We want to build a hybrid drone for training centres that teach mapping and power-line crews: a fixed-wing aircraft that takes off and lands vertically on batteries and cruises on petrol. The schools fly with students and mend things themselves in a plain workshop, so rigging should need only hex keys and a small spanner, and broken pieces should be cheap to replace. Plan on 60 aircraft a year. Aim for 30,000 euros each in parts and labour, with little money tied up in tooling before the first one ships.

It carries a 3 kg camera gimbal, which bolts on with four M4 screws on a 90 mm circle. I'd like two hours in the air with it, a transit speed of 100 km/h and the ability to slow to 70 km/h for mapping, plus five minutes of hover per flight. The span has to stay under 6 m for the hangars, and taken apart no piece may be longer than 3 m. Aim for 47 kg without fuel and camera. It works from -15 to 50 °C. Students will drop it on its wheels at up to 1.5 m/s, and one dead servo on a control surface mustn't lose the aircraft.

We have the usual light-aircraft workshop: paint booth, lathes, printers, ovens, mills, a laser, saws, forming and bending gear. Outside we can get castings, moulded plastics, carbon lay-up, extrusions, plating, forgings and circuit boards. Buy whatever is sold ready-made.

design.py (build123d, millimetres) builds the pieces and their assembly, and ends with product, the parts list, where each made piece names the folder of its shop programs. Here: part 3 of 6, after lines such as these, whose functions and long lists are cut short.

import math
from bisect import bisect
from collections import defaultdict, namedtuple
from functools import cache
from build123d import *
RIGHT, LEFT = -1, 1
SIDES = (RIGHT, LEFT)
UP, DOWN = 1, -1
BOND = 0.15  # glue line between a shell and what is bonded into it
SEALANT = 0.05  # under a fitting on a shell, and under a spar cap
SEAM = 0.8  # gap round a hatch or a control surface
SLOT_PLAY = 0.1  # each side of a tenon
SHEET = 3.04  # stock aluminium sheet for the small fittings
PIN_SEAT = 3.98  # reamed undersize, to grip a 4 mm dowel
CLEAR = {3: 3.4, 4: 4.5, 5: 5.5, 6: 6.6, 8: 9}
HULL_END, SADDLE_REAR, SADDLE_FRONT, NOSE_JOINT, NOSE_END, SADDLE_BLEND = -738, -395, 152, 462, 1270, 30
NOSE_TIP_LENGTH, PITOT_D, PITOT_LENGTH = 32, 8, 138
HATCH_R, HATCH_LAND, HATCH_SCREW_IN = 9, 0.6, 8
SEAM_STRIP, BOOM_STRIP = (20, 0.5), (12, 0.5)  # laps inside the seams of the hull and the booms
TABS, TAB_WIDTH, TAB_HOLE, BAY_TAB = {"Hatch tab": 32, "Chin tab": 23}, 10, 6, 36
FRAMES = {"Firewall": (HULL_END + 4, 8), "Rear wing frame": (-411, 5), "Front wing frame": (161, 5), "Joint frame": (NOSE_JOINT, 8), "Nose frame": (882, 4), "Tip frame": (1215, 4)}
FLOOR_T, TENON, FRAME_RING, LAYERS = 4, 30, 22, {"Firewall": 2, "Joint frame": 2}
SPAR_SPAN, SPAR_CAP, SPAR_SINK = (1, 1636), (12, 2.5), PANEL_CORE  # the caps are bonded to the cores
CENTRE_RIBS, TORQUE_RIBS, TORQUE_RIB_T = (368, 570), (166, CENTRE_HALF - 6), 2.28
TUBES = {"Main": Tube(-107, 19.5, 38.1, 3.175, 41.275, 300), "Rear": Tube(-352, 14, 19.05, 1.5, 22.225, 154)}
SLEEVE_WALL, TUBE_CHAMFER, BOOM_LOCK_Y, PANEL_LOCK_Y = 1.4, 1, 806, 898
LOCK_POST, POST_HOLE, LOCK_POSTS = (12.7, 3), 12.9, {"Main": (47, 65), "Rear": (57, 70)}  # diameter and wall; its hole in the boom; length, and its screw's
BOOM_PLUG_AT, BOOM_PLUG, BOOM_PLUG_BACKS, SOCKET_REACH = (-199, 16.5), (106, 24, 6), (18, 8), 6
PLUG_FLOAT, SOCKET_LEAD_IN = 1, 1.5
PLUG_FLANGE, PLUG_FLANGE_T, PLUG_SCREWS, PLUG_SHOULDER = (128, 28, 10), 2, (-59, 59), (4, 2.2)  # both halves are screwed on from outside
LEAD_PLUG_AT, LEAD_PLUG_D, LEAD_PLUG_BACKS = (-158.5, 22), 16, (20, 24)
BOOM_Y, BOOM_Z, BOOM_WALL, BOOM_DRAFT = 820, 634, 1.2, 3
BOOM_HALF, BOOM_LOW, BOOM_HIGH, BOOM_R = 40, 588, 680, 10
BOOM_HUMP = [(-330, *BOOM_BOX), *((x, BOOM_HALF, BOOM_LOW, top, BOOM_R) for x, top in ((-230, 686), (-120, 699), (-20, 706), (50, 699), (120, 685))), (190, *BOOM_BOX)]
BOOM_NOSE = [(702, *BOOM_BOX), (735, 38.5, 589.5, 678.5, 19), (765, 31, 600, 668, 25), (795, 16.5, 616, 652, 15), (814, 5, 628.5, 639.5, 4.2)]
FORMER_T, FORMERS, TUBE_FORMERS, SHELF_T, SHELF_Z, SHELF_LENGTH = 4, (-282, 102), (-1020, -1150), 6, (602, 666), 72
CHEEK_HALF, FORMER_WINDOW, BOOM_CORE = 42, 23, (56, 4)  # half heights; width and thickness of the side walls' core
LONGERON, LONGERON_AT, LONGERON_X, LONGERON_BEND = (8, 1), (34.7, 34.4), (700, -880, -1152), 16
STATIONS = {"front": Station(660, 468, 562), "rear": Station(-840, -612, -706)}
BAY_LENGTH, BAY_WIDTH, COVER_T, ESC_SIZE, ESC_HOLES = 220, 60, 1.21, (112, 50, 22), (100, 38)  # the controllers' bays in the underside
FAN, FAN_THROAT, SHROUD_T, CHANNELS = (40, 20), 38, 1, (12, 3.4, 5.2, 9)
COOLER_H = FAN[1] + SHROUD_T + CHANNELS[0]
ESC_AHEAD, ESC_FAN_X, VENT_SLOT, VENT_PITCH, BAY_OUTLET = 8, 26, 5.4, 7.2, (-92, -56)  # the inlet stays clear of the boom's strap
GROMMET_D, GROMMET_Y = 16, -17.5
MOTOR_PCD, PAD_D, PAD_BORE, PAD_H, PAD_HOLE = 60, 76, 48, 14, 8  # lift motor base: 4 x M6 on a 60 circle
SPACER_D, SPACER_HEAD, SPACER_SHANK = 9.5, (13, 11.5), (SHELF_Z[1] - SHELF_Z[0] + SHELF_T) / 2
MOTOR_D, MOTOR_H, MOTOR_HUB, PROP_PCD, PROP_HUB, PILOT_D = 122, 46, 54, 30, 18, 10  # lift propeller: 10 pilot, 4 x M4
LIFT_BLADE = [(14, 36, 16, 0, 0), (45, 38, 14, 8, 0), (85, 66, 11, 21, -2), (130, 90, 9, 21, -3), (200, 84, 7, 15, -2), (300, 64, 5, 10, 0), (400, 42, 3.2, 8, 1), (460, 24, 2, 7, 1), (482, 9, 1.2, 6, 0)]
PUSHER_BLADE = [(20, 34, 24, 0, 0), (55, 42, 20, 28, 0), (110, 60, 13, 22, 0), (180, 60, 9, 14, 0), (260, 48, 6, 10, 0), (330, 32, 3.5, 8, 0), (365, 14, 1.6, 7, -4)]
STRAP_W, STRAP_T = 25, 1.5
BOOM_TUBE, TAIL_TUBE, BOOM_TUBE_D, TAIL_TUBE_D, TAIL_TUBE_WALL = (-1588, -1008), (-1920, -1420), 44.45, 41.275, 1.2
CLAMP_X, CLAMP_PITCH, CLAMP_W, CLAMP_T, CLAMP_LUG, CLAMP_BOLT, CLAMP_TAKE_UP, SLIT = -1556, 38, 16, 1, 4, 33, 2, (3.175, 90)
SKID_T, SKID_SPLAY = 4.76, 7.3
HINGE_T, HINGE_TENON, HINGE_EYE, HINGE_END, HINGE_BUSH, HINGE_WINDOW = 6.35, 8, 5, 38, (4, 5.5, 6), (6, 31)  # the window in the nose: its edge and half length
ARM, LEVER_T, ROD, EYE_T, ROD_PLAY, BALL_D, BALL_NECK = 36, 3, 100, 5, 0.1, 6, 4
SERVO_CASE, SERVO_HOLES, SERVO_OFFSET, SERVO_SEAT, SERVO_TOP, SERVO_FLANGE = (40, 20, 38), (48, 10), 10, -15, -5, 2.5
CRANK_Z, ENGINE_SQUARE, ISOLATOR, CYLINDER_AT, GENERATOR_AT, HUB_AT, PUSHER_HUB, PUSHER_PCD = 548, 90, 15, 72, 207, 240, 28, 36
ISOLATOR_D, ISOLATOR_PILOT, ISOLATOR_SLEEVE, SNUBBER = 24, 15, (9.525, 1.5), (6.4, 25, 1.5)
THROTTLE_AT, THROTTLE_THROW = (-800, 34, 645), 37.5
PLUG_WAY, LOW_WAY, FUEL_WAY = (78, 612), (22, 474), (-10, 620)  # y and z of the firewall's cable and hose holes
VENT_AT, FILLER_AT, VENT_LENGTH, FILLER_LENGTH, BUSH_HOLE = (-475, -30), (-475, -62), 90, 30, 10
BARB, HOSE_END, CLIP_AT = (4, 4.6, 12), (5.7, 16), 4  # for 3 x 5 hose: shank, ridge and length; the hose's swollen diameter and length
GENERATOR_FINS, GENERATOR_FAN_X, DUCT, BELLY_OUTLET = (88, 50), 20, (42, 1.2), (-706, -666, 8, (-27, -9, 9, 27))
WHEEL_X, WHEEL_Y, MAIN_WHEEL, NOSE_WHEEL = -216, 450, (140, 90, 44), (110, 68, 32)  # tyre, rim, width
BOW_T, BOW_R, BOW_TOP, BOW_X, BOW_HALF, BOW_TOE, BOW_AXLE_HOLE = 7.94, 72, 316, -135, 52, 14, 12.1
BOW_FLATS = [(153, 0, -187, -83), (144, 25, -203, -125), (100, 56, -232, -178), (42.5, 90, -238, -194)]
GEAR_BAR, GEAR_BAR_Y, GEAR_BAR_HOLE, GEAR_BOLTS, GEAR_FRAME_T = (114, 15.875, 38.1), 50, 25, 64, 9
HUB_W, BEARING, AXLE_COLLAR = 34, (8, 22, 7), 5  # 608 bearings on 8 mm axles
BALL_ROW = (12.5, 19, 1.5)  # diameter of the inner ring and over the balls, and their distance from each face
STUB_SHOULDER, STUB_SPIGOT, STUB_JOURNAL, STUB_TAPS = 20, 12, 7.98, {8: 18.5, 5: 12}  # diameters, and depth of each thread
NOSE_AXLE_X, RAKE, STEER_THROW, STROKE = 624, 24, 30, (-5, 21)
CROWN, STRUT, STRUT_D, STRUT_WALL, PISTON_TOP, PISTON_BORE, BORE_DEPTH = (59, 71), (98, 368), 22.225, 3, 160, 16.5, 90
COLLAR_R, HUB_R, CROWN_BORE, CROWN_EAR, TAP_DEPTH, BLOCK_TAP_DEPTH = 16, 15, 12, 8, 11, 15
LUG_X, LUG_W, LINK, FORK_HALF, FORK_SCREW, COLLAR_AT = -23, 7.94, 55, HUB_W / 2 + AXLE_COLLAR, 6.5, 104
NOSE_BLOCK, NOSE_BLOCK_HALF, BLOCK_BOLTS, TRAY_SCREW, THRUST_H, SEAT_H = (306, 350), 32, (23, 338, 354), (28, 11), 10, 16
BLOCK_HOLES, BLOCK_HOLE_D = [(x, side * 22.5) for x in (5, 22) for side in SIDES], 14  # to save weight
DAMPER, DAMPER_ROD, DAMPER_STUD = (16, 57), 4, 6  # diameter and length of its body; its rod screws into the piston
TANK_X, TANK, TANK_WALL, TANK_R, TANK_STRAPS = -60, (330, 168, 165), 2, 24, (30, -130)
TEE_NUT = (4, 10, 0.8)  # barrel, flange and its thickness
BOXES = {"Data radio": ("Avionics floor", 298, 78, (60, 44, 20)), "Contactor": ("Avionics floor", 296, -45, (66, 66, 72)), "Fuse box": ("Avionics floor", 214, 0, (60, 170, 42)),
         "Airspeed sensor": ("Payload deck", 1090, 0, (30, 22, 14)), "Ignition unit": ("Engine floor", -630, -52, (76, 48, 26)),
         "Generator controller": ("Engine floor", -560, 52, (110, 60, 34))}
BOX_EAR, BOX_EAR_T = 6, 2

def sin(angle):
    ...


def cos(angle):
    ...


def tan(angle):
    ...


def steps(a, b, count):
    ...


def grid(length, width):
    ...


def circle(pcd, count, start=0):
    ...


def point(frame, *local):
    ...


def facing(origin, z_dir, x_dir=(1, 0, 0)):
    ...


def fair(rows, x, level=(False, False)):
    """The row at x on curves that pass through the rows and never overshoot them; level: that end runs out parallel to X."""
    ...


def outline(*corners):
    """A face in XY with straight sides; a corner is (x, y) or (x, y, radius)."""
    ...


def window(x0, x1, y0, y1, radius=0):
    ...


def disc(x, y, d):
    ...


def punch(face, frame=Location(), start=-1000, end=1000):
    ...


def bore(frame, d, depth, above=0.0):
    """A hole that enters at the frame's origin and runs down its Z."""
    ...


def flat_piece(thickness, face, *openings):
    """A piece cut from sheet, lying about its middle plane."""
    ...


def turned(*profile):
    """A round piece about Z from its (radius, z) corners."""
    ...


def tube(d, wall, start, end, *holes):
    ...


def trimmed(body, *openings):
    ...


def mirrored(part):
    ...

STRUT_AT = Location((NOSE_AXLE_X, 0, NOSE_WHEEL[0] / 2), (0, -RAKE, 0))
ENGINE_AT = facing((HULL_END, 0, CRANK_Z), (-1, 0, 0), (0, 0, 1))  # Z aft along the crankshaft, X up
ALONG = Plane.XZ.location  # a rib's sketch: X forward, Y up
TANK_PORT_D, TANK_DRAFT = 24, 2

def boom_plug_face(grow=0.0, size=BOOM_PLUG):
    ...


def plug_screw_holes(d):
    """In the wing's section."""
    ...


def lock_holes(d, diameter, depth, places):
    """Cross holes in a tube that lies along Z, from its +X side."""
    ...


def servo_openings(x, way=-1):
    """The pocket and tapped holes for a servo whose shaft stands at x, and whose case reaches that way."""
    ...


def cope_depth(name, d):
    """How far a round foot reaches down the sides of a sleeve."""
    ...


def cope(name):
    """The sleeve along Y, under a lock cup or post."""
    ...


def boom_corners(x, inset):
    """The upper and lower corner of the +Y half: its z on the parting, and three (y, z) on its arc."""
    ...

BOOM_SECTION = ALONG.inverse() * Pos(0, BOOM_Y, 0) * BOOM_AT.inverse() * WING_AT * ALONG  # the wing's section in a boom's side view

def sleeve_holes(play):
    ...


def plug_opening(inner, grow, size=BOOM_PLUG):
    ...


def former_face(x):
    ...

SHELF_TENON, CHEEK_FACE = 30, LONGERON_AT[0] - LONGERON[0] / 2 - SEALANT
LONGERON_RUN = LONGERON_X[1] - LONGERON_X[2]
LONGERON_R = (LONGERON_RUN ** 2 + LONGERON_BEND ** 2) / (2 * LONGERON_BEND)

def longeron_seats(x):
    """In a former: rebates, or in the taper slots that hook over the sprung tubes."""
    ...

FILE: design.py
def make_boom_former():
    """The mortises above and below its window take a motor shelf's tenons"""
    mortises = [window(-SHELF_TENON / 2 - SLOT_PLAY, SHELF_TENON / 2 + SLOT_PLAY, z - BOOM_Z - SHELF_T / 2 - SLOT_PLAY, z - BOOM_Z + SHELF_T / 2 + SLOT_PLAY) for z in SHELF_Z]
    opening = window(-CHEEK_FACE - SLOT_PLAY, CHEEK_FACE + SLOT_PLAY, -FORMER_WINDOW, FORMER_WINDOW)
    keel = window(-BOOM_HALF, BOOM_HALF, -BOOM_Z, BOOM_LOW - BOOM_Z + BOOM_WALL + 2 * BOOM_STRIP[1])
    return flat_piece(FORMER_T, former_face(BOOM_NOSE[0][0]), opening, keel, *mortises, *longeron_seats(0))


def make_boom_cheek(inner):
    """Bonded along two longerons and tenoned into two formers, it takes the sleeves' load off the shell; the inner one carries the floating plug"""
    rear, front = FORMERS
    with BuildSketch() as cheek:
        add([window(rear + FORMER_T / 2, front - FORMER_T / 2, -CHEEK_HALF, CHEEK_HALF), window(rear - FORMER_T / 2, front + FORMER_T / 2, SLOT_PLAY - FORMER_WINDOW, FORMER_WINDOW - SLOT_PLAY)])
    nuts = [hole.moved(BOOM_SECTION) for hole in plug_screw_holes(TEE_NUT[0]) if inner]
    return flat_piece(FORMER_T, cheek.sketch, *sleeve_holes(SLOT_PLAY), plug_opening(inner, -2), *nuts)


BOOM_BAYS = [(STATIONS["rear"].motor + SHELF_LENGTH / 2 + FORMER_T, FORMERS[0] - FORMER_T / 2), (FORMERS[1] + FORMER_T / 2, STATIONS["front"].motor - SHELF_LENGTH / 2 - FORMER_T)]


def make_boom_core():
    """Keeps a side wall flat when the heat swells it against the carbon longerons"""
    (rear, front), (width, thickness) = BOOM_BAYS[0], BOOM_CORE
    return flat_piece(thickness, window((rear - front) / 2 + BOND, (front - rear) / 2 - BOND, -width / 2, width / 2))


def make_boom_strip(way):
    """Sold flat, and drawn as it lies behind the upper seam, or behind the lower one between the controllers' bays"""
    (width, thickness), tab = BOOM_STRIP, BAY_HOLES[0] / 2 + BAY_TAB + 1

    def section(x):
        z = boom_corners(x, BOOM_WALL + SEALANT)[way == DOWN][0] - way * width / 2 * tan(BOOM_DRAFT)
        return Wire.make_polygon([(x, side * width / 2, z - way * depth) for side, depth in ((RIGHT, 0), (LEFT, 0), (LEFT, thickness), (RIGHT, thickness))])

    if way == DOWN:
        return Solid.make_loft([section(STATIONS["rear"].esc + tab), section(STATIONS["front"].esc - tab)])
    knots = [BOOM_BAYS[0][0] + BOND, BOOM_HUMP[0][0], BOOM_HUMP[-1][0], BOOM_BAYS[1][1] - BOND]
    lengths = [Solid.make_loft([section(x) for x in steps(a, b, count)]) for a, b, count in zip(knots, knots[1:], (1, 20, 1))]
    return lengths[0].fuse(*lengths[1:], glue=True)


def make_tube_former(k):
    return flat_piece(FORMER_T, former_face(TUBE_FORMERS[k] - FORMER_T / 2), disc(0, 0, BOOM_TUBE_D + 2 * SLOT_PLAY), *longeron_seats(TUBE_FORMERS[k]))


def make_motor_shelf():
    half, end = LONGERON_AT[0] - LONGERON[0] / 2 - BOND, SHELF_LENGTH / 2
    edge = [(-end - FORMER_T, SHELF_TENON / 2), (-end, SHELF_TENON / 2), (-end, half), (end, half), (end, SHELF_TENON / 2), (end + FORMER_T, SHELF_TENON / 2)]
    return flat_piece(SHELF_T, outline(*edge, *((x, -y) for x, y in edge[::-1])), disc(0, 0, 28), *(disc(*at, SPACER_D + 0.15) for at in circle(MOTOR_PCD, 4, 45)))


def motor_spacer_profile():
    (head, height), hole, shank = SPACER_HEAD, CLEAR[6] / 2, SPACER_D / 2
    return [(hole, -SPACER_SHANK), (shank - 0.5, -SPACER_SHANK), (shank, 0.5 - SPACER_SHANK), (shank, 0), (head / 2, 0), (head / 2, height), (hole, height)]


def make_motor_spacer():
    """One goes in from above and one from below until they meet. Their shoulders set the motor's height, and its screws clamp both shelves between them"""
    return turned(*motor_spacer_profile())


def motor_pad_profile():
    return [(PAD_BORE / 2, 0), (PAD_D / 2, 0), (PAD_D / 2, 4), (PAD_D / 2 - 2, PAD_H), (PAD_BORE / 2, PAD_H)]


PAD_HOLES = [(at, PAD_HOLE if k % 4 else CLEAR[6]) for k, at in enumerate(circle(MOTOR_PCD, 16, 45))]  # three between each two screws save weight


def make_motor_pad():
    return trimmed(turned(*motor_pad_profile()), *(bore(Pos(*at, PAD_H), d, PAD_H) for at, d in PAD_HOLES))


def make_boom_sleeve(name):
    t = TUBES[name]
    return tube(t.sleeve, SLEEVE_WALL, -BOOM_HALF, BOOM_HALF, *lock_holes(t.sleeve, CLEAR[6], t.sleeve / 2, [BOOM_LOCK_Y - BOOM_Y]))


def make_lock_post(name):
    """Its foot is coped, and beds on the sleeve."""
    return tube(*LOCK_POST, -cope_depth(name, LOCK_POST[0]) - 0.5, LOCK_POSTS[name][0], cope(name))


def make_boom_tube():
    """Its Z points forward from the tail end, its X to the slit that lets the skid's clamps grip the tail tube."""
    slit = punch(window(-10, SLIT[1], -SLIT[0] / 2, SLIT[0] / 2, SLIT[0] / 2), facing((0, 0, 0), (1, 0, 0), (0, 0, 1)), 0, 40)
    return tube(BOOM_TUBE_D, SLEEVE_WALL, 0, BOOM_TUBE[1] - BOOM_TUBE[0], slit, cross_hole(CLAMP_X - BOOM_TUBE[0], CLEAR[4]))


BAY_HOLES = (BAY_LENGTH - 2 * HATCH_SCREW_IN, BAY_WIDTH - 20)

def make_bay_cover():
    """Carries the speed controller, whose fan draws through the front slots and blows out at the rear ones"""
    x, y, fan, half = BAY_LENGTH / 2 - SEAM, BAY_WIDTH / 2 - SEAM, ESC_AHEAD + ESC_FAN_X, VENT_SLOT / 2
    inlet = [(fan - (reach := math.sqrt(FAN_THROAT ** 2 / 4 - v * v)), fan + reach, v) for v in steps(-2 * VENT_PITCH, 2 * VENT_PITCH, 4)]
    outlet = [(*BAY_OUTLET, v) for v in steps(-2.5 * VENT_PITCH, 2.5 * VENT_PITCH, 5)]
    screws = grid(*BAY_HOLES) + [(ESC_AHEAD + u, v) for u, v in grid(*ESC_HOLES)]
    return flat_piece(COVER_T, window(-x, x, -y, y, 2), *(disc(*at, CLEAR[3]) for at in screws), *(window(a, b, v - half, v + half, 2) for a, b, v in inlet + outlet))


def make_bay_tab():
    """Lies across each end of a bay, with one leg bonded to each half"""
    half, leg = BAY_WIDTH / 2, 7
    return flat_piece(SHEET, window(-TAB_HOLE, BAY_TAB, -half, half, 1), window(TAB_HOLE + 4, 2 * BAY_TAB, leg - half, half - leg, 3), *(disc(0, side * BAY_HOLES[1] / 2, 3) for side in SIDES))


def make_prop_plate():
    return flat_piece(SHEET, disc(0, 0, 46), disc(0, 0, PILOT_D + 0.2), *(disc(*at, CLEAR[4]) for at in circle(PROP_PCD, 4, 45)))


def make_pusher_plate():
    return flat_piece(SKID_T, disc(0, 0, 54), disc(0, 0, PILOT_D + 0.2), *(disc(*at, CLEAR[5]) for at in circle(PUSHER_PCD, 6)))


# ================================================================ landing gear

def bow_flats():
    """The left half's flats: a frame at the start of each on the inner face (Y along it, Z outward), its length, and its edges at both ends."""
    frame, edges, slope, flats = Pos(0, 0, BOW_TOP - BOW_T), (BOW_X - BOW_HALF, BOW_X + BOW_HALF), 0, []
    for length, angle, *outer in BOW_FLATS:
        frame = frame * Pos(0, 0, -BOW_R) * Rot(slope - angle, 0, 0) * Pos(0, 0, BOW_R)
        flats.append((frame, length, edges, outer, angle - slope))
        frame, edges, slope = frame * Pos(0, length, 0), outer, angle
    return flats


BOW_BOLTS = [(BOW_X + x, y) for x, y in grid(GEAR_BOLTS, 2 * GEAR_BAR_Y)]
BOW_FOOT = bow_flats()[-1][0]
AXLE_DROP = BOW_FOOT.position.Z - MAIN_WHEEL[0] / 2
LEG_Y = BOW_FOOT.position.Y + BOW_T


AXLE_SEAT = BOW_FOOT * Pos(WHEEL_X, AXLE_DROP, BOW_T)


def make_gear_bow():
    """Bent at nine times its thickness, which stretches the outer face by 5%; the cut edges are dressed smooth before bending."""
    with BuildPart() as bow:
        for frame, length, inner, outer, turn in bow_flats():
            corner = BOW_TOE * (frame.position == BOW_FOOT.position)
            add(punch(outline((inner[0], 0), (inner[1], 0), (outer[1], length, corner), (outer[0], length, corner)), frame, 0, BOW_T))
            if turn:
                revolve(window(*inner, 0, BOW_T).moved(frame * ALONG), Axis(point(frame, 0, 0, -BOW_R), (1, 0, 0)), turn)
        add(bore(AXLE_SEAT, BOW_AXLE_HOLE, BOW_T), mode=Mode.SUBTRACT)
        mirror(about=Plane.XZ)
        with Locations(*((*at, BOW_TOP) for at in BOW_BOLTS)):
            Hole(CLEAR[6] / 2, BOW_T + 1)
    return bow.part


AXLE_SPACERS = {"Bearing spacer": HUB_W - 2 * BEARING[2], "Axle collar": AXLE_COLLAR}
STUB_REACH = round(WHEEL_Y - HUB_W / 2 - LEG_Y, 1)
STUB_ENDS = {8: Pos(0, 0, 0.4 - BOW_T) * Rot(180, 0, 0), 5: Pos(0, 0, STUB_REACH + HUB_W - 0.3)}


def spacer_profile(name):
    return [(4.1, 0), (5.4, 0), (5.4, AXLE_SPACERS[name]), (4.1, AXLE_SPACERS[name])]


def make_axle_spacer(name):
    return turned(*spacer_profile(name))


def stub_profile():
    """From the leg's outer face; a step touches the bearing's inner ring only."""
    (back, tip), spigot, shoulder, journal = (seat.position.Z for seat in STUB_ENDS.values()), STUB_SPIGOT / 2, STUB_SHOULDER / 2, STUB_JOURNAL / 2
    return [(0, back), (spigot - 0.4, back), (spigot, back + 0.4), (spigot, 0), (shoulder, 0), (shoulder, STUB_REACH - 2.5), (spigot, STUB_REACH - 1), (spigot, STUB_REACH),
            (journal, STUB_REACH), (journal, tip - 0.4), (journal - 0.4, tip), (0, tip)]


def make_stub_axle():
    """An M8 screw draws its wide shoulder against the leg, so that no thread is bent; an M5 screw holds the wheel."""
    return trimmed(turned(*stub_profile()), *(bore(seat, d, STUB_TAPS[d]) for d, seat in STUB_ENDS.items()))


# Inside the nose leg: the strut's bushes, thrust collar, liner, spring and stops
STRUT_SEAT, BUSH_D, BUSH_LENGTH = 22.3, 25.4, 12.7
THRUST_AT = NOSE_BLOCK[0] - THRUST_H - 0.1
PIN_AT = THRUST_AT + THRUST_H / 2
SPRING = (PISTON_TOP, PIN_AT - SEAT_H / 2 - DAMPER[1])
STEER_HUB = STRUT[1] - NOSE_BLOCK[1] - 0.2
STEER_PIN_AT = STRUT[1] - STEER_HUB / 2
PIN_TURNS = {PIN_AT: 90, STEER_PIN_AT: 0}  # from straight ahead; the thrust pin lies crosswise, on the neutral axis of the raked leg's bending
COLLAR_H = CROWN[1] - CROWN[0]
UPPER_PIVOT, LOWER_PIVOT = (LUG_X, STRUT[0] + COLLAR_H / 2), (LUG_X, sum(CROWN) / 2)
KNEE = (LUG_X - math.sqrt(LINK ** 2 - (UPPER_PIVOT[1] - LOWER_PIVOT[1]) ** 2 / 4), (UPPER_PIVOT[1] + LOWER_PIVOT[1]) / 2)


def cross_hole(z, d, x=0, reach=40):
    return bore(facing((x, reach, z), (0, 1, 0)), d, 2 * reach)


def make_nose_strut():
    pins = [bore(Rot(0, 0, turn) * facing((20, 0, z), (1, 0, 0)), PIN_SEAT, 40) for z, turn in PIN_TURNS.items()]
    guide = bore(Location((0, 0, STRUT[0]), (180, 0, 0)), PISTON_BORE, BORE_DEPTH)
    return tube(STRUT_D, STRUT_WALL, *STRUT, guide, *pins, *lock_holes(STRUT_D, CLEAR[4], STRUT_D / 2, [COLLAR_AT]))


PISTON_D, PISTON_HEAD, SPIGOT_D, SEAT_D = 12.92, (15.5, 7), CROWN_BORE + 0.03, 16  # the rod before its chrome
LINER_BORE, LINER_FLANGE, LINER_GRIP, LINER_TOP = 13, (22, 2), 22, PISTON_TOP - PISTON_HEAD[1] + STROKE[0]
BUMP_H = STRUT[0] - LINER_FLANGE[1] - CROWN[1] - STROKE[1]


def piston_profile():
    """A hard-chromed rod; its head meets the liner's top when the leg hangs."""
    radius, spigot, head, neck = PISTON_D / 2, SPIGOT_D / 2, PISTON_HEAD[0] / 2, PISTON_TOP - PISTON_HEAD[1]
    return [(0, CROWN[0]), (spigot - 0.5, CROWN[0]), (spigot, CROWN[0] + 0.5), (spigot, CROWN[1]), (radius, CROWN[1]), (radius, neck), (head, neck), (head, PISTON_TOP - 0.5), (head - 0.5, PISTON_TOP), (0, PISTON_TOP)]


def liner_profile(bore_d=LINER_BORE):
    """Only the length next to the flange is a press fit."""
    hole, slip, grip, (flange, thickness) = bore_d / 2, PISTON_BORE / 2 - 0.03, PISTON_BORE / 2 + 0.02, LINER_FLANGE
    return [(hole, STRUT[0] - thickness), (flange / 2, STRUT[0] - thickness), (flange / 2, STRUT[0]), (grip, STRUT[0]), (grip, STRUT[0] + LINER_GRIP), (slip, STRUT[0] + LINER_GRIP + 2),
            (slip, LINER_TOP - 0.5), (slip - 0.5, LINER_TOP), (hole, LINER_TOP)]


def make_piston_liner():
    """Greased bronze: it guides the piston from the strut's mouth on, and is both of its stops."""
    return turned(*liner_profile())


def make_bump_ring():
    """On the fork's crown; it takes the end of a hard landing against the liner's flange."""
    return tube(LINER_FLANGE[0], (LINER_FLANGE[0] - PISTON_D) / 2, 0, BUMP_H)


def make_nose_piston():
    return trimmed(turned(*piston_profile()), bore(Pos(0, 0, PISTON_TOP), DAMPER_ROD, DAMPER_STUD + 2))


def seat_profile():
    radius, end = SEAT_D / 2, SEAT_H / 2
    return [(0, -end), (radius - 0.5, -end), (radius, 0.5 - end), (radius, end - 0.5), (radius - 0.5, end), (0, end)]


def make_spring_seat():
    return trimmed(turned(*seat_profile()), bore(facing((20, 0, 0), (1, 0, 0)), PIN_SEAT, 40))


SPRING_D, SPRING_WIRE, SPRING_COILS, SPRING_FREE = 15, 2.7, 16, 82  # 18 N/mm: 110 N as it stands, 490 N at the bump ring


def make_nose_spring():
    return tube(SPRING_D, SPRING_WIRE, 0, SPRING[1] - SPRING[0])


def make_damper_body():
    """Between the spring and its seat. With it the wheel takes 1.0 to 1.3 kN in a landing at 1.5 m/s, and 1.4 to 1.9 kN at 2 m/s"""
    (d, length), hole, depth = DAMPER, DAMPER_ROD / 2 + 0.03, STROKE[1] + 14
    return turned((0, depth), (hole, depth), (hole, 0), (d / 2, 0), (d / 2, length - 0.5), (d / 2 - 0.5, length), (0, length))


def make_damper_rod():
    radius, top = DAMPER_ROD / 2, SPRING[1] - SPRING[0] + 12
    return turned((0, -DAMPER_STUD), (radius, -DAMPER_STUD), (radius, 0), (radius + 1.5, 0), (radius + 1.5, 3), (radius, 3), (radius, top), (0, top))


def thrust_profile():
    hole, end = STRUT_SEAT / 2, THRUST_H / 2
    return [(hole, -end), (HUB_R - 1, -end), (HUB_R, 1 - end), (HUB_R, end), (hole, end)]


def make_thrust_collar():
    return trimmed(turned(*thrust_profile()), bore(facing((20, 0, 0), (1, 0, 0)), PIN_SEAT, 40))


def strut_collar_face():
    edge = [(COLLAR_R, COLLAR_R, COLLAR_R), (-15, COLLAR_R, 9), (-15, LUG_W / 2, 2.5), (LUG_X - 5, LUG_W / 2, 1)]
    return outline(*edge, *((x, -y, r) for x, y, r in edge[::-1]))


def make_strut_collar():
    return trimmed(flat_piece(COLLAR_H, strut_collar_face(), disc(0, 0, STRUT_SEAT)), cross_hole(0, 4.1, LUG_X), *lock_holes(2 * COLLAR_R, 4, 10, [0]))


def crown_face():
    gap, ear = LUG_W / 2 + 0.1, CROWN_EAR
    edge = [(12, FORK_HALF, 1), (-12, FORK_HALF, 1), (-12, ear, 2.5), (LUG_X - 5, ear, 1), (LUG_X - 5, gap), (LUG_X + 8.5, gap, 2.5)]
    return outline(*edge, *((x, -y, *r) for x, y, *r in edge[::-1]))


FORK_SCREWS = [facing((way * FORK_SCREW, side * FORK_HALF, 0), (0, side, 0)) for side in SIDES for way in (-1, 1)]


def make_fork_crown():
    return trimmed(flat_piece(COLLAR_H, crown_face(), disc(0, 0, CROWN_BORE)), cross_hole(0, PIN_SEAT, LUG_X), *(bore(seat, 4, TAP_DEPTH) for seat in FORK_SCREWS))


def make_fork_plate():
    screws = [disc(way * FORK_SCREW, sum(CROWN) / 2, CLEAR[4]) for way in (-1, 1)]
    return flat_piece(SHEET, outline((-10, -10, 9), (10, -10, 9), (13, CROWN[1], 2), (-13, CROWN[1], 2)), disc(0, 0, 8.1), *screws)


def make_torque_link(upper):
    """The upper pair is pressed on the pins; the lower link runs on them."""
    return flat_piece(SHEET if upper else LUG_W, window(-5, LINK + 5, -5, 5, 5), *(disc(x, 0, PIN_SEAT if upper else 4.1) for x in (0, LINK)))


def steering_arm_face():
    return outline((-HUB_R, -HUB_R, HUB_R), (HUB_R, -HUB_R, HUB_R), (HUB_R, 8, 15), (5, ARM + 5, 4), (-5, ARM + 5, 4), (-HUB_R, 8, 15))


def make_steering_arm():
    return trimmed(flat_piece(STEER_HUB, steering_arm_face(), disc(0, 0, STRUT_SEAT), disc(0, ARM, 3)), bore(facing((20, 0, 0), (1, 0, 0)), PIN_SEAT, 40))


BLOCK_BACK = NOSE_JOINT + FRAMES["Joint frame"][1] / 2
BLOCK_FRONT = 37


def nose_block_face():
    """In (x, z) of the strut's frame; its back lies on the joint frame."""
    def back(s):
        return (BLOCK_BACK - NOSE_AXLE_X + s * sin(RAKE)) / cos(RAKE)
    low, high = NOSE_BLOCK
    heel = Plane(STRUT_AT).to_local_coords(Vector(BLOCK_BACK, 0, BLOCK_BOLTS[1] - 6))
    return outline((-16, low), (18, low, 2), (BLOCK_FRONT, high - 14, 4), (BLOCK_FRONT, high, 1), (back(high), high), (heel.X, heel.Z))


def block_bolts():
    y, *heights = BLOCK_BOLTS
    return [facing((BLOCK_BACK, side * y, z), (-1, 0, 0)) for side in SIDES for z in heights]


TRAY_SCREWS = [(TRAY_SCREW[0], side * TRAY_SCREW[1]) for side in SIDES]


def make_nose_block():
    """The strut turns in it"""
    with BuildPart() as block:
        with BuildSketch(Plane.XZ):
            add(nose_block_face())
        extrude(amount=NOSE_BLOCK_HALF, both=True)
        with Locations((0, 0, NOSE_BLOCK[1])):
            Hole(BUSH_D / 2)
            with Locations(*BLOCK_HOLES):
                Hole(BLOCK_HOLE_D / 2)
        add([bore(Pos(*at, NOSE_BLOCK[1]), 4, TAP_DEPTH) for at in TRAY_SCREWS] + [bore(STRUT_AT.inverse() * seat, 5, BLOCK_TAP_DEPTH) for seat in block_bolts()], mode=Mode.SUBTRACT)
    return block.part


def make_steering_tray():
    return flat_piece(SHEET, window(TRAY_SCREW[0] - 7, ROD + 22, -18, 18, 4), *servo_openings(ROD), *(disc(*at, CLEAR[4]) for at in TRAY_SCREWS))


# ================================================================ bought parts

BUTTON = {3: (5.7, 1.65, 2), 4: (7.6, 2.2, 2.5), 5: (9.5, 2.75, 3), 6: (10.5, 3.3, 4), 8: (14, 4.4, 5)}  # head, height, key
CAP = {3: (5.5, 3, 2.5), 4: (7, 4, 3), 5: (8.5, 5, 4), 6: (10, 6, 5), 8: (13, 8, 6)}
LOCK_NUT = {3: (5.5, 2.4, 4), 4: (7, 3.2, 5), 6: (10, 5.2, 7), 8: (13, 6.8, 9.2)}  # across flats, hexagon, height
WASHER = {5: (5.3, 10, 1), 6: (6.4, 12, 1.6), 8: (8.4, 24, 2), 10: (10.5, 20, 2), "frame": (5.3, 15, 1.2), "snubbing": SNUBBER}  # hole, outside, thickness
BASE = (Align.CENTER, Align.CENTER, Align.MIN)


def make_screw(d, length, button=False):
    head, height, key = (BUTTON if button else CAP)[d]
    crown = [(head / 2, 0.15 * height), (0.38 * head, 0.7 * height), (0.62 * key, height)] if button else [(head / 2, 0.9 * height), (0.45 * head, height)]
    with BuildPart() as screw:
        add(turned((0, -length), (0.4 * d, -length), (d / 2, 0.1 * d - length), (d / 2, 0), (head / 2, 0), *crown, (0, height)))
        with BuildSketch(Plane.XY.offset(height)):
            RegularPolygon(key / 2, 6, major_radius=False)
        extrude(amount=-0.55 * height, mode=Mode.SUBTRACT)
    return screw.part


def make_nut(d, flats, hexagon, height):
    with BuildPart() as nut:
        with BuildSketch():
            RegularPolygon(flats / 2, 6, major_radius=False)
        extrude(amount=hexagon)
        Cylinder(0.47 * flats, height, align=BASE)
        Cylinder(d / 2, height, align=BASE, mode=Mode.SUBTRACT)
    return nut.part


def make_lock_nut(d):
    return make_nut(d, *LOCK_NUT[d])


def make_washer(d):
    hole, outside, thickness = WASHER[d]
    return tube(outside, (outside - hole) / 2, 0, thickness)


def make_dowel(d, length):
    return turned((0, 0), (0.4 * d, 0), (d / 2, 0.1 * d), (d / 2, length - 0.1 * d), (0.4 * d, length), (0, length))


def make_tee_nut():
    barrel, flange, thickness = TEE_NUT
    return turned((1.5, -FLOOR_T + 0.2), (barrel / 2 + 0.01, -FLOOR_T + 0.2), (barrel / 2 + 0.01, 0), (flange / 2, 0), (flange / 2, thickness), (1.5, thickness))


def make_shoulder_screw():
    """From the foot of its shoulder."""
    (d, length), head = PLUG_SHOULDER, 2.4
    with BuildPart() as screw:
        add(turned((0, -4), (1.2, -4), (1.5, -3.7), (1.5, 0), (d / 2, 0), (d / 2, length), (d, length), (d, length + head, 0.5), (0, length + head)))
        with BuildSketch(Plane.XY.offset(length + head)):
            RegularPolygon(1, 6, major_radius=False)
        extrude(amount=-1.6, mode=Mode.SUBTRACT)
    return screw.part


def make_hinge_bush():
    hole, d, length = HINGE_BUSH
    return tube(d + 0.03, (d - hole) / 2, -length / 2, length / 2)


def make_insert():
    return tube(4, 0.5, -4, 0)


def make_bearing_ring(outer):
    """The row of balls is drawn as a ridge on the inner ring, and the seals as part of the outer one"""
    (hole, d, width), (shoulder, row, side), play = BEARING, BALL_ROW, 0.03 * outer
    half = [((d if outer else hole) / 2, 0), (shoulder / 2 + 0.3 * outer, 0), (shoulder / 2 + 0.3 * outer, side - play), (row / 2 + play, side - play)]
    return turned(*half, *((r, width - z) for r, z in half[::-1]))


def make_strut_bush():
    radius = BUSH_D / 2 + 0.015
    return turned((STRUT_SEAT / 2, -BUSH_LENGTH), (radius - 0.5, -BUSH_LENGTH), (radius, 1 - BUSH_LENGTH), (radius, 0), (STRUT_SEAT / 2, 0))


def make_wheel_hub(size):
    _, rim, width = size
    seat, half, edge = BEARING[1] / 2 - 0.004, HUB_W / 2, width / 2 - 3
    side = [(seat - 1.5, half - BEARING[2]), (seat, half - BEARING[2]), (seat, half), (seat + 3, half), (seat + 5, edge - 5), (rim / 2 - 5, edge - 4), (rim / 2 - 3, edge), (rim / 2, edge)]
    with BuildPart() as hub:
        add(turned(*side, *((r, -z) for r, z in side[::-1])))
        with BuildSketch():
            with PolarLocations(0, 12):
                add(outline((seat + 6, -1.8, 1.5), (rim / 2 - 7, -0.15 * (rim / 2 - 7), 2.5), (rim / 2 - 7, 0.15 * (rim / 2 - 7), 2.5), (seat + 6, 1.8, 1.5)))
        extrude(amount=width, both=True, mode=Mode.SUBTRACT)
    return hub.part


def make_tyre(size):
    d, rim, width = size
    side = [(rim / 2, width / 2 - 3), (rim / 2 + 5, width / 2, 4), (d / 2, width / 2, 0.33 * width)]
    return turned(*side, *((r, -z, *f) for r, z, *f in side[::-1]))


MOTOR_BASE = 15


def make_lift_stator():
    with BuildPart() as stator:
        add(turned((7.55, 4), (11, 4), (11, 0), (40, 0), (44, 4), (44, MOTOR_BASE), (17, MOTOR_BASE), (17, 22), (38, 22), (38, 37), (17, 37), (17, 39.8), (7.55, 39.8)))
        with Locations((0, 0, 27)):
            with PolarLocations(45.5, 24):
                Box(18, 8, 20)  # the wound teeth
        with Locations(*((*at, MOTOR_BASE) for at in circle(MOTOR_PCD, 4, 45))):
            Hole(3, MOTOR_BASE + 1)
    return trimmed(stator.part)


def make_lift_rotor():
    radius = MOTOR_D / 2
    with BuildPart() as rotor:
        add(turned((0, 1), (10, 1), (10, 3.9), (7.5, 3.9), (7.5, 40), (radius - 5.5, 40), (radius - 5.5, 13), (radius, 13), (radius, MOTOR_H - 4), (radius - 4, MOTOR_H), (26, MOTOR_H),
                   (23, MOTOR_HUB), (PILOT_D / 2, MOTOR_HUB), (PILOT_D / 2, MOTOR_HUB + PROP_HUB + 2), (0, MOTOR_HUB + PROP_HUB + 2)))
        with BuildSketch(Plane.XY.offset(MOTOR_H)):
            with PolarLocations(0, 8):
                add(outline((30, -6, 3), (51, -13, 4), (51, 13, 4), (30, 6, 3)))
        extrude(amount=-7, mode=Mode.SUBTRACT)
        add([bore(Pos(*at, MOTOR_HUB), 4, 12) for at in circle(PROP_PCD, 4, 45)], mode=Mode.SUBTRACT)
    return rotor.part


def blade(rows, height):
    """Along X; turning anticlockwise about Z it pulls towards +Z."""
    def section(radius):
        chord, thick, angle, sweep = fair(rows, radius)
        return Wire([Edge.make_ellipse(chord / 2, thick / 2, Plane((radius, sweep, height), (0, cos(angle), sin(angle)), (1, 0, 0)))])
    return Solid.make_loft([section(r) for a, b in zip(rows, rows[1:]) for r in steps(a[0], b[0], 2)[:-1]] + [section(rows[-1][0])])


def propeller(rows, blades, hub_d, hub_h, pcd, screws, start, screw_d):
    with BuildPart() as prop:
        Cylinder(hub_d / 2, hub_h, align=BASE)
        with PolarLocations(0, blades):
            add(blade(rows, hub_h / 2))
        add([bore(Pos(0, 0, hub_h), PILOT_D + 0.05, hub_h), *(bore(Pos(*at, hub_h), CLEAR[screw_d], hub_h) for at in circle(pcd, screws, start))], mode=Mode.SUBTRACT)
    return prop.part


def make_lift_propeller(clockwise):
    prop = propeller(LIFT_BLADE, 2, 54, PROP_HUB, PROP_PCD, 4, 45, 4)
    return mirrored(prop) if clockwise else prop


def make_pusher_propeller():
    return propeller(PUSHER_BLADE, 3, 64, PUSHER_HUB, PUSHER_PCD, 6, 0, 5)


def shrouded_fins(length, width, fan_x):
    """Above a fan whose outer face is at z = 0; the channels are open towards -X."""
    depth, gap, pitch, count = CHANNELS
    with BuildPart() as fins:
        with BuildSketch(Plane.XY.offset(FAN[1])):
            RectangleRounded(length, width, 2)
        extrude(amount=SHROUD_T + depth)
        with BuildSketch(Plane.XY.offset(FAN[1] + SHROUD_T)):
            with Locations((-3, 0)):
                with GridLocations(0, pitch, 1, count):
                    Rectangle(length, gap)
        extrude(amount=depth - 0.5, mode=Mode.SUBTRACT)
        add(bore(Pos(fan_x, 0, FAN[1] + SHROUD_T), FAN_THROAT, SHROUD_T), mode=Mode.SUBTRACT)
    return fins.part


def make_cooling_fan():
    side, height = FAN
    with BuildPart() as fan:
        with BuildSketch():
            RectangleRounded(side, side, 3)
            Circle(FAN_THROAT / 2, mode=Mode.SUBTRACT)
        extrude(amount=height)
        Cylinder(side / 4, height - 2, align=BASE)
        with Locations((0, 0, height / 2)):
            with PolarLocations(0.36 * side, 7):
                Box(side / 4, 9, 1, rotation=(40, 0, 0))  # the blades
    return fan.part


def make_speed_controller():
    """It stands on four posts, fins and fan down: 4 l/s carry off 2 W/K, so that 80 W of loss warm it by 40 K."""
    length, width, height = ESC_SIZE
    with BuildPart() as esc:
        with BuildSketch(Plane.XY.offset(COOLER_H)):
            RectangleRounded(length, width, 2)
        extrude(amount=height)
        add(shrouded_fins(length, width, ESC_FAN_X))
        with Locations(*grid(*ESC_HOLES)):
            Cylinder(3.5, FAN[1], align=BASE)
        add([bore(Location((*at, 0), (180, 0, 0)), 3, 7) for at in grid(*ESC_HOLES)], mode=Mode.SUBTRACT)
    return esc.part


def make_grommet(d=GROMMET_D, wall=BOOM_WALL):
    hole, groove, lip = d / 2 - 1.4, d / 2, d / 2 + 2.5
    return turned((hole, 1.7), (lip, 1.7, 0.8), (lip, 0.1), (groove, 0.1), (groove, -wall - 0.1), (lip, -wall - 0.1), (lip, -wall - 1.7, 0.8), (hole, -wall - 1.7))


def make_loom_edging():
    groove = trimmed(flat_piece(TORQUE_RIB_T + 0.2, boom_plug_face(5)), punch(boom_plug_face()))
    return trimmed(flat_piece(TORQUE_RIB_T + 2.6, boom_plug_face(2), boom_plug_face(-1.2)), groove)


def make_spar_cap():
    with BuildPart() as cap:
        Box(SPAR_CAP[0], SPAR_SPAN[1] - SPAR_SPAN[0], SPAR_CAP[1])
    return cap.part


def make_longeron():
    """Sold straight, and drawn as it lies, sprung towards -Z."""
    (d, wall), (front, bend, _) = LONGERON, LONGERON_X
    with BuildPart() as longeron:
        with BuildSketch(Plane.YZ.offset(bend)) as section:
            Circle(d / 2)
            Circle(d / 2 - wall, mode=Mode.SUBTRACT)
        extrude(amount=front - bend)
        revolve(section.sketch, Axis((bend, 0, -LONGERON_R), (0, -1, 0)), math.degrees(math.asin(LONGERON_RUN / LONGERON_R)))
    return longeron.part


def boom_plug_key(grow=0.0):
    """Narrower below, so that it mates one way only."""
    x, y = BOOM_PLUG[0] / 2 - 3 + grow, BOOM_PLUG[1] / 2 - 3 + grow
    return outline((-x, -y, 3), (x, -y, 3), (x - 3, y, 3), (3 - x, y, 3))


def plug_flange(start, hole):
    return flat_piece(PLUG_FLANGE_T, boom_plug_face(0, PLUG_FLANGE), *(disc(x, 0, hole) for x in PLUG_SCREWS)).moved(Pos(0, 0, start + PLUG_FLANGE_T / 2))


def make_boom_socket():
    """Its flange is screwed on the outer torque rib's outer face, and it draws out on the loom's slack."""
    with BuildPart() as socket:
        add(punch(boom_plug_face(), start=-BOOM_PLUG_BACKS[0], end=SOCKET_REACH))
        add(plug_flange(TORQUE_RIB_T, CLEAR[3]))
        add(punch(boom_plug_key(0.3), start=-4, end=SOCKET_REACH), mode=Mode.SUBTRACT)
        chamfer(socket.faces().sort_by(Axis.Z)[-1].inner_wires()[0].edges(), SOCKET_LEAD_IN)
    return socket.part


def make_boom_plug():
    """Its flange floats on two shoulder screws in the inner cheek, and comes out through the boom's wall; it mates as the boom slides home on the wing tubes."""
    with BuildPart() as plug:
        add(punch(boom_plug_face(), start=-2, end=BOOM_PLUG_BACKS[1]))
        add(plug_flange(BOOM_PLUG_BACKS[1] - PLUG_FLANGE_T, PLUG_SHOULDER[0] + 2 * PLUG_FLOAT))
        add(punch(boom_plug_key(), start=-12, end=0))
    return plug.part


def make_lead_socket():
    radius, back = LEAD_PLUG_D / 2, LEAD_PLUG_BACKS[0]
    return turned((0, -back), (radius - 0.6, -back), (radius, 0.6 - back), (radius, 0), (radius + 2, 0), (radius + 2, 2), (radius, 2), (radius, 8), (0, 8))


def make_lead_plug():
    radius, back = LEAD_PLUG_D / 2, LEAD_PLUG_BACKS[1]
    return turned((0, 8), (radius, 8), (radius, 3), (radius + 1.5, 3), (radius + 1.5, 14), (radius - 0.5, 14), (radius - 2, back), (0, back))


def make_cable_bush():
    """Where the servo leads leave a tail tube."""
    radius = BUSH_HOLE / 2
    return turned((3.6, -4), (radius - 0.4, -4), (radius + 0.1, -3), (radius + 0.1, 0), (radius + 1.5, 0), (radius + 1.5, 1.5, 0.6), (3.6, 1.5))


def strap(face, buckle):
    """A band about Z round the face, with its buckle at that (x, y)."""
    with BuildPart() as band:
        with BuildSketch():
            add(face)
            offset(amount=STRAP_T)
            add(face, mode=Mode.SUBTRACT)
        extrude(amount=STRAP_W / 2, both=True)
        with Locations((buckle[0], buckle[1] + 2.5, 0)):
            Box(22, 4, STRAP_W + 5)
    return band.part


def make_boom_strap():
    half, top, low = BOOM_HALF + 0.2, BOOM_HIGH - BOOM_Z + 0.2, BOOM_LOW - BOOM_Z - 0.2
    drop = half * tan(BOOM_DRAFT)
    return strap(outline((0, top, 100), (-half, top - drop, BOOM_R), (-half, low + drop, BOOM_R), (0, low, 100), (half, low + drop, BOOM_R), (half, top - drop, BOOM_R)), (16, top))


def make_load_strap(width, height, radius):
    """Round a load and the floor under it; the floor's top is at y = 0."""
    return strap(outline((-width / 2, -FLOOR_T), (width / 2, -FLOOR_T), (width / 2, height, radius), (-width / 2, height, radius)), (0.22 * width * (width > 100), height))


def make_band_clamp():
    """About the boom tube, its solid lugs towards +X; one lies on the skid, and the screw draws the other towards it."""
    radius, low, high = BOOM_TUBE_D / 2, -SKID_T / 2, SKID_T / 2 + CLAMP_TAKE_UP
    with BuildPart() as clamp:
        with BuildSketch():
            Circle(radius + CLAMP_T)
            add(window(0, CLAMP_BOLT + 6, low - CLAMP_LUG, high + CLAMP_LUG))
            Circle(radius, mode=Mode.SUBTRACT)
            add(window(0, 60, low, high), mode=Mode.SUBTRACT)
        extrude(amount=CLAMP_W / 2, both=True)
        add(cross_hole(0, CLEAR[4], CLAMP_BOLT), mode=Mode.SUBTRACT)
    return clamp.part


def make_servo_case():
    """The shaft on Z, the arm's outer face at z = 0."""
    length, width, height = SERVO_CASE
    with BuildPart() as case:
        with BuildSketch(Plane.XY.offset(SERVO_TOP)):
            with Locations((-SERVO_OFFSET, 0)):
                RectangleRounded(length, width, 1.5)
        extrude(amount=-height)
        with BuildSketch(Plane.XY.offset(SERVO_SEAT)):
            with Locations((-SERVO_OFFSET, 0)):
                RectangleRounded(SERVO_HOLES[0] + 7, width - 1, 2)
                with Locations(*grid(*SERVO_HOLES)):
                    Circle(CLEAR[3] / 2, mode=Mode.SUBTRACT)
        extrude(amount=SERVO_FLANGE)
        add([bore(Pos(0, 0, SERVO_TOP), 6.05, 6), bore(Pos(0, 0, SERVO_TOP - 5), 9, 3.1)], mode=Mode.SUBTRACT)
    return case.part


def lever(shaft):
    """An arm along Y with a tapped hole for the rod's screw, on a shaft given by its profile."""
    with BuildPart() as arm:
        add(punch(outline((-6, -6, 5.5), (6, -6, 5.5), (4, ARM + 4, 3.5), (-4, ARM + 4, 3.5)), start=-LEVER_T, end=0))
        add(turned(*shaft))
        add(bore(Pos(0, ARM, 0), 3, LEVER_T), mode=Mode.SUBTRACT)
    return arm.part


def make_servo_arm():
    return lever([(0, -2), (3, -2), (3, SERVO_TOP - 5.05), (4.4, SERVO_TOP - 5.05), (4.4, SERVO_TOP - 8.05), (0, SERVO_TOP - 8.05)])


def make_pushrod():
    with BuildPart() as rod:
        with Locations((0, 0), (ROD, 0)):
            Cylinder(4, EYE_T)
        with Locations((ROD / 2, 0)):
            Cylinder(1.5, ROD, rotation=(0, 90, 0))
        with Locations((11, 0), (ROD - 11, 0)):
            Cylinder(2.3, 18, rotation=(0, 90, 0))
        with Locations((0, 0), (ROD, 0)):
            Hole(BALL_NECK / 2 + 0.03)
            Sphere(BALL_D / 2 + 0.03, mode=Mode.SUBTRACT)
    return rod.part


def make_link_ball():
    """The screw clamps it to the lever, and the rod's eye swivels on it."""
    with BuildPart() as ball:
        Cylinder(BALL_NECK / 2, EYE_T + 2 * ROD_PLAY)
        with BuildPart():
            Sphere(BALL_D / 2)
            Cylinder(BALL_D, EYE_T - 0.6, mode=Mode.INTERSECT)
        Hole(1.53)
    return ball.part


THROTTLE_IN_ENGINE = ENGINE_AT.inverse() * facing(THROTTLE_AT, (0, 1, 0))
THROTTLE_SHAFT = [(0, -2), (3, -2), (3, -14.05), (4.4, -14.05), (4.4, -17.05), (0, -17.05)]
CRANK_NOSE = GENERATOR_AT - 2
CARB_BARB = facing((THROTTLE_AT[0] + 26, *FUEL_WAY), (1, 0, 0), (0, 0, 1))


def barb(foot=0):
    """A hose nipple along Z, with a ridge behind which the clip sits; foot: how far it is sunk into its fitting."""
    shank, ridge, length = BARB
    return turned((1.2, -foot), (shank / 2, -foot), (shank / 2, length - 4), (ridge / 2, length - 4), (1.6, length), (1.2, length))


def make_hose_end():
    """The last of a fuel hose, as its nipple swells it"""
    (shank, _, reach), (d, length) = BARB, HOSE_END
    return turned((shank / 2, 0), (d / 2, 0), (d / 2, reach), (2.5, length), (1.5, length), (shank / 2, reach))


def make_hose_clip():
    """Drawn crimped."""
    with BuildPart() as clip:
        with BuildSketch():
            Circle(HOSE_END[0] / 2 + 0.5)
            with Locations((HOSE_END[0] / 2 + 1.2, 0)):
                RectangleRounded(3, 3, 0.8)
            Circle(HOSE_END[0] / 2 - 0.1, mode=Mode.SUBTRACT)
        extrude(amount=2.5, both=True)
    return clip.part

def make_engine():
    """Crankcase, two finned cylinders and the carburettor; Z aft from the firewall, X up."""
    carb = THROTTLE_IN_ENGINE.position
    with BuildPart() as engine:
        with BuildSketch(Plane.XY.offset(ISOLATOR)):
            RectangleRounded(ENGINE_SQUARE + 18, ENGINE_SQUARE + 18, 9)
            with Locations(*grid(ENGINE_SQUARE, ENGINE_SQUARE)):
                Circle(CLEAR[6] / 2, mode=Mode.SUBTRACT)
        extrude(amount=6)
        add(turned((0, ISOLATOR + 3), (36, ISOLATOR + 3), (41, 40), (41, 116, 10), (27, 140, 10), (25, CRANK_NOSE), (0, CRANK_NOSE)))
        for side in SIDES:
            barrel = facing((0, 0, CYLINDER_AT + 8 + side * 6), (0, side, 0))
            add(turned((0, 20), (29, 20), (29, 132), (10, 132), (10, 150), (0, 150)).moved(barrel))
            for reach in steps(64, 118, 6):
                add(punch(window(-42, 42, -44, 44, 14), barrel, reach, reach + 3))
            for x in (-36, -26, -16, 16, 26, 36):
                add(punch(window(x - 1.5, x + 1.5, -38, 38), barrel, 119, 142))
        add(punch(window(-carb.Z - 20, -carb.Z + 26, -24, 24, 5), facing((0, 0, 0), (1, 0, 0), (0, 0, -1)), 30, carb.X + 16))
        add(bore(THROTTLE_IN_ENGINE * Pos(0, 0, -4), 16, 20))
        add(barb(1).moved(ENGINE_AT.inverse() * CARB_BARB))
        add([bore(THROTTLE_IN_ENGINE * Pos(0, 0, -4), 6.05, 11), bore(THROTTLE_IN_ENGINE * Pos(0, 0, -14), 9, 3.1)], mode=Mode.SUBTRACT)
        add([bore(Pos(0, 0, CRANK_NOSE), 20.05, 100), bore(Pos(0, 0, 110), 44, 12.2)], mode=Mode.SUBTRACT)
    return engine.part


def make_air_filter():
    carb = THROTTLE_IN_ENGINE.position
    return trimmed(turned((0, 0), (20, 0), (26, 6), (24, 26, 6), (0, 26)).moved(facing((carb.X + 16, 0, carb.Z - 3), (1, 0, 0))))


def make_silencer():
    """Hangs under a cylinder's fins; its X points up, the outlet aft."""
    with BuildPart() as silencer:
        with BuildSketch(Plane.XY.offset(-48)):
            add(window(-72, -10, -30, 30, 14))
        extrude(amount=96)
        with Locations((-6, 0, 0)):
            Box(12, 40, 44)
        add(punch(disc(-40, 0, 22), start=40, end=125))
        add(bore(Pos(-40, 0, 125), 19, 70), mode=Mode.SUBTRACT)
    return silencer.part


def make_generator_stator():
    with BuildPart() as stator:
        add(turned((10.5, CRANK_NOSE), (44, CRANK_NOSE), (44, CRANK_NOSE + 20), (10.5, CRANK_NOSE + 20)))
        with Locations((0, 0, CRANK_NOSE + 10)):
            with PolarLocations(56, 18):
                Box(28, 12, 20)
    return stator.part


def make_crankshaft():
    """With the starter-generator's magnet ring and the propeller hub."""
    tip = HUB_AT + PUSHER_HUB + 4
    shaft = turned((0, 98), (21.5, 98), (21.5, 109.9), (10, 109.9), (10, HUB_AT - 13), (72, HUB_AT - 13), (72, GENERATOR_AT), (79, GENERATOR_AT), (79, HUB_AT - 9), (75, HUB_AT - 6), (30, HUB_AT - 6),
                   (30, HUB_AT), (PILOT_D / 2, HUB_AT), (PILOT_D / 2, tip), (0, tip))
    return trimmed(shaft, *(bore(Pos(*at, HUB_AT), 5, 13) for at in circle(PUSHER_PCD, 6)))


def make_throttle_lever():
    return lever(THROTTLE_SHAFT)


def make_isolator():
    """One on each face of the firewall, drawn as its sleeve lets it be squeezed, by a tenth. It is not bonded: if it perishes, the bolt and washers still hold the engine."""
    hole, radius, pilot, top = ISOLATOR_SLEEVE[0] / 2, ISOLATOR_D / 2, ISOLATOR_PILOT / 2, ISOLATOR - SNUBBER[2]
    sunk = FRAMES["Firewall"][1] / 2 - 0.1
    return turned((hole, -sunk), (pilot, -sunk), (pilot, 0), (radius, 0, 1.5), (radius, top, 1.5), (hole, top))


def make_isolator_sleeve():
    """The engine's bolt draws both washers tight against it"""
    reach = ISOLATOR - SNUBBER[2]
    return tube(*ISOLATOR_SLEEVE, -reach - FRAMES["Firewall"][1], reach)


def make_gnss_base():
    return turned((2, -10), (5, -10), (5, 0), (20, 0), (46, 4), (48, 8, 1), (38, 12), (2, 12))


def make_gnss_dome():
    return turned((0, 12), (36, 12), (35, 32, 8), (0, 34))


def make_patch_antenna():
    with BuildPart() as patch:
        with BuildSketch():
            RectangleRounded(54, 40, 9)
        extrude(amount=18)
        fillet(patch.edges().group_by(Axis.Z)[-1], 5)
        add(bore(Location(), 6, 9))
    return patch.part


def make_whip_antenna():
    return turned((0, -9), (3, -9), (3, 0), (6, 0), (5, 6), (2.6, 9), (2.6, 66, 2), (0, 66))


def make_antenna_socket():
    """SMA bulkhead socket for the data link's whip."""
    return turned((0, -9), (3, -9), (3, 0), (10, 0), (10, 2), (4.5, 2), (4.5, 5), (3.2, 5), (3.2, 18), (0, 18))


def make_stop_switch():
    return turned((0, -12), (3, -12), (3, 0), (8, 0), (8, 5), (3.5, 7), (3.5, 17), (6.5, 19), (6.5, 26, 2), (0, 26))


def make_start_plug():
    with BuildPart() as plug:
        with BuildSketch():
            add(outline((-10.5, -5, 1), (10.5, -5, 4), (10.5, 5, 4), (-10.5, 5, 1)))
        extrude(amount=26)
        with Locations((-5.5, 0, 26), (5.5, 0, 26)):
            Hole(2.3, 10)
    return plug.part


PITOT_BACK = NOSE_END - FRAMES["Tip frame"][0] + 7
PITOT_PORTS, PITOT_NIPPLE, STATIC_AT = (-2.2, 2.2), (3, 8), 64  # total and static pressure; the static holes lie eight diameters behind the tip


def make_pitot_probe():
    end, back, (total, static) = NOSE_TIP_LENGTH + PITOT_LENGTH, -PITOT_BACK - PITOT_NIPPLE[1], PITOT_PORTS
    with BuildPart() as probe:
        add(turned((0, -PITOT_BACK), (PITOT_D / 2, -PITOT_BACK), (PITOT_D / 2, end - 8), (5.5, end - 8), (5.5, end, 2), (1, end), (1, end - 10), (3, end - 10), (3, end - 14), (0, end - 14)))
        with Locations(*((x, 0, back) for x in PITOT_PORTS)):
            Cylinder(PITOT_NIPPLE[0] / 2, PITOT_NIPPLE[1], align=BASE)
        add([bore(Pos(x, 0, z), 1.4, z - back) for x, z in ((total, end - 12), (static, end - STATIC_AT + 2))], mode=Mode.SUBTRACT)
        add(cross_hole(end - STATIC_AT, 1, static), mode=Mode.SUBTRACT)
    return probe.part


def make_block(size, radius=4):
    with BuildPart() as block:
        Box(*size, align=BASE)
        fillet(block.edges().filter_by(Axis.X if size[0] > size[1] else Axis.Y), radius)
    return block.part


def make_flanged_box(name):
    length, width, height = BOXES[name][3]
    with BuildPart() as box:
        with BuildSketch():
            RectangleRounded(length, width, 3)
        extrude(amount=height)
        with BuildSketch():
            SlotOverall(length + 4 * BOX_EAR, 2 * BOX_EAR)
            with Locations(*((way * (length / 2 + BOX_EAR), 0) for way in (-1, 1))):
                Circle(CLEAR[3] / 2, mode=Mode.SUBTRACT)
        extrude(amount=BOX_EAR_T)
        if name == "Generator controller":  # its fins hang through the floor; 30 W of loss warm it by 20 K
            add(shrouded_fins(*GENERATOR_FINS, GENERATOR_FAN_X).moved(Pos(0, 0, -COOLER_H)))
    return box.part


TANK_NIPPLES = [facing((-4, y, 9), (-1, 0, 0), (0, 0, 1)) for y in (11, 0, -11)]  # vent, feed and filler


def make_tank_stopper():
    """With barbed elbows for the feed, the vent and the filler; the port squeezes it by 11%, and its bead catches under the wall."""
    radius = TANK_PORT_D / 2 + 1.5
    with BuildPart() as stopper:
        add(turned((0, -12), (radius - 2, -12), (radius + 1, -6), (radius + 1, -4.5), (radius, -TANK_WALL - 0.2), (radius, 0.2), (17, 0.2), (17, 3), (0, 3)))
        with Locations((0, 0, 3)):
            Box(8, 30, 10, align=BASE)
        add([barb(1).moved(seat) for seat in TANK_NIPPLES])
    return stopper.part


FUEL_STUD = 12
FUEL_BARB = Location((0, 0, -FUEL_STUD), (180, 0, 0))


def make_vent_mast():
    """It breathes both ways, so that the tank is never under pressure, and shuts only upside down; the overflow line slips over its tip."""
    with BuildPart() as mast:
        add(turned((1.2, -FUEL_STUD), (3, -FUEL_STUD), (3, 0), (7, 0), (7, 3), (4.5, 5), (4.5, 22), (2, 25), (2, VENT_LENGTH), (1.2, VENT_LENGTH)))
        add(barb().moved(FUEL_BARB))
    return mast.part


def make_fuelling_valve():
    """Dry-break: it opens only while the pump's nozzle is latched on."""
    with BuildPart() as valve:
        add(turned((1.2, -FUEL_STUD), (5, -FUEL_STUD), (5, 0), (9, 0), (9, 3), (6.5, 5), (6.5, FILLER_LENGTH), (3.5, FILLER_LENGTH), (3.5, 12), (1.2, 12)))
        add(barb().moved(FUEL_BARB))
    return valve.part


# ================================================================ how it goes together

PLACES, BODIES = defaultdict(list), defaultdict(list, airframe=[])
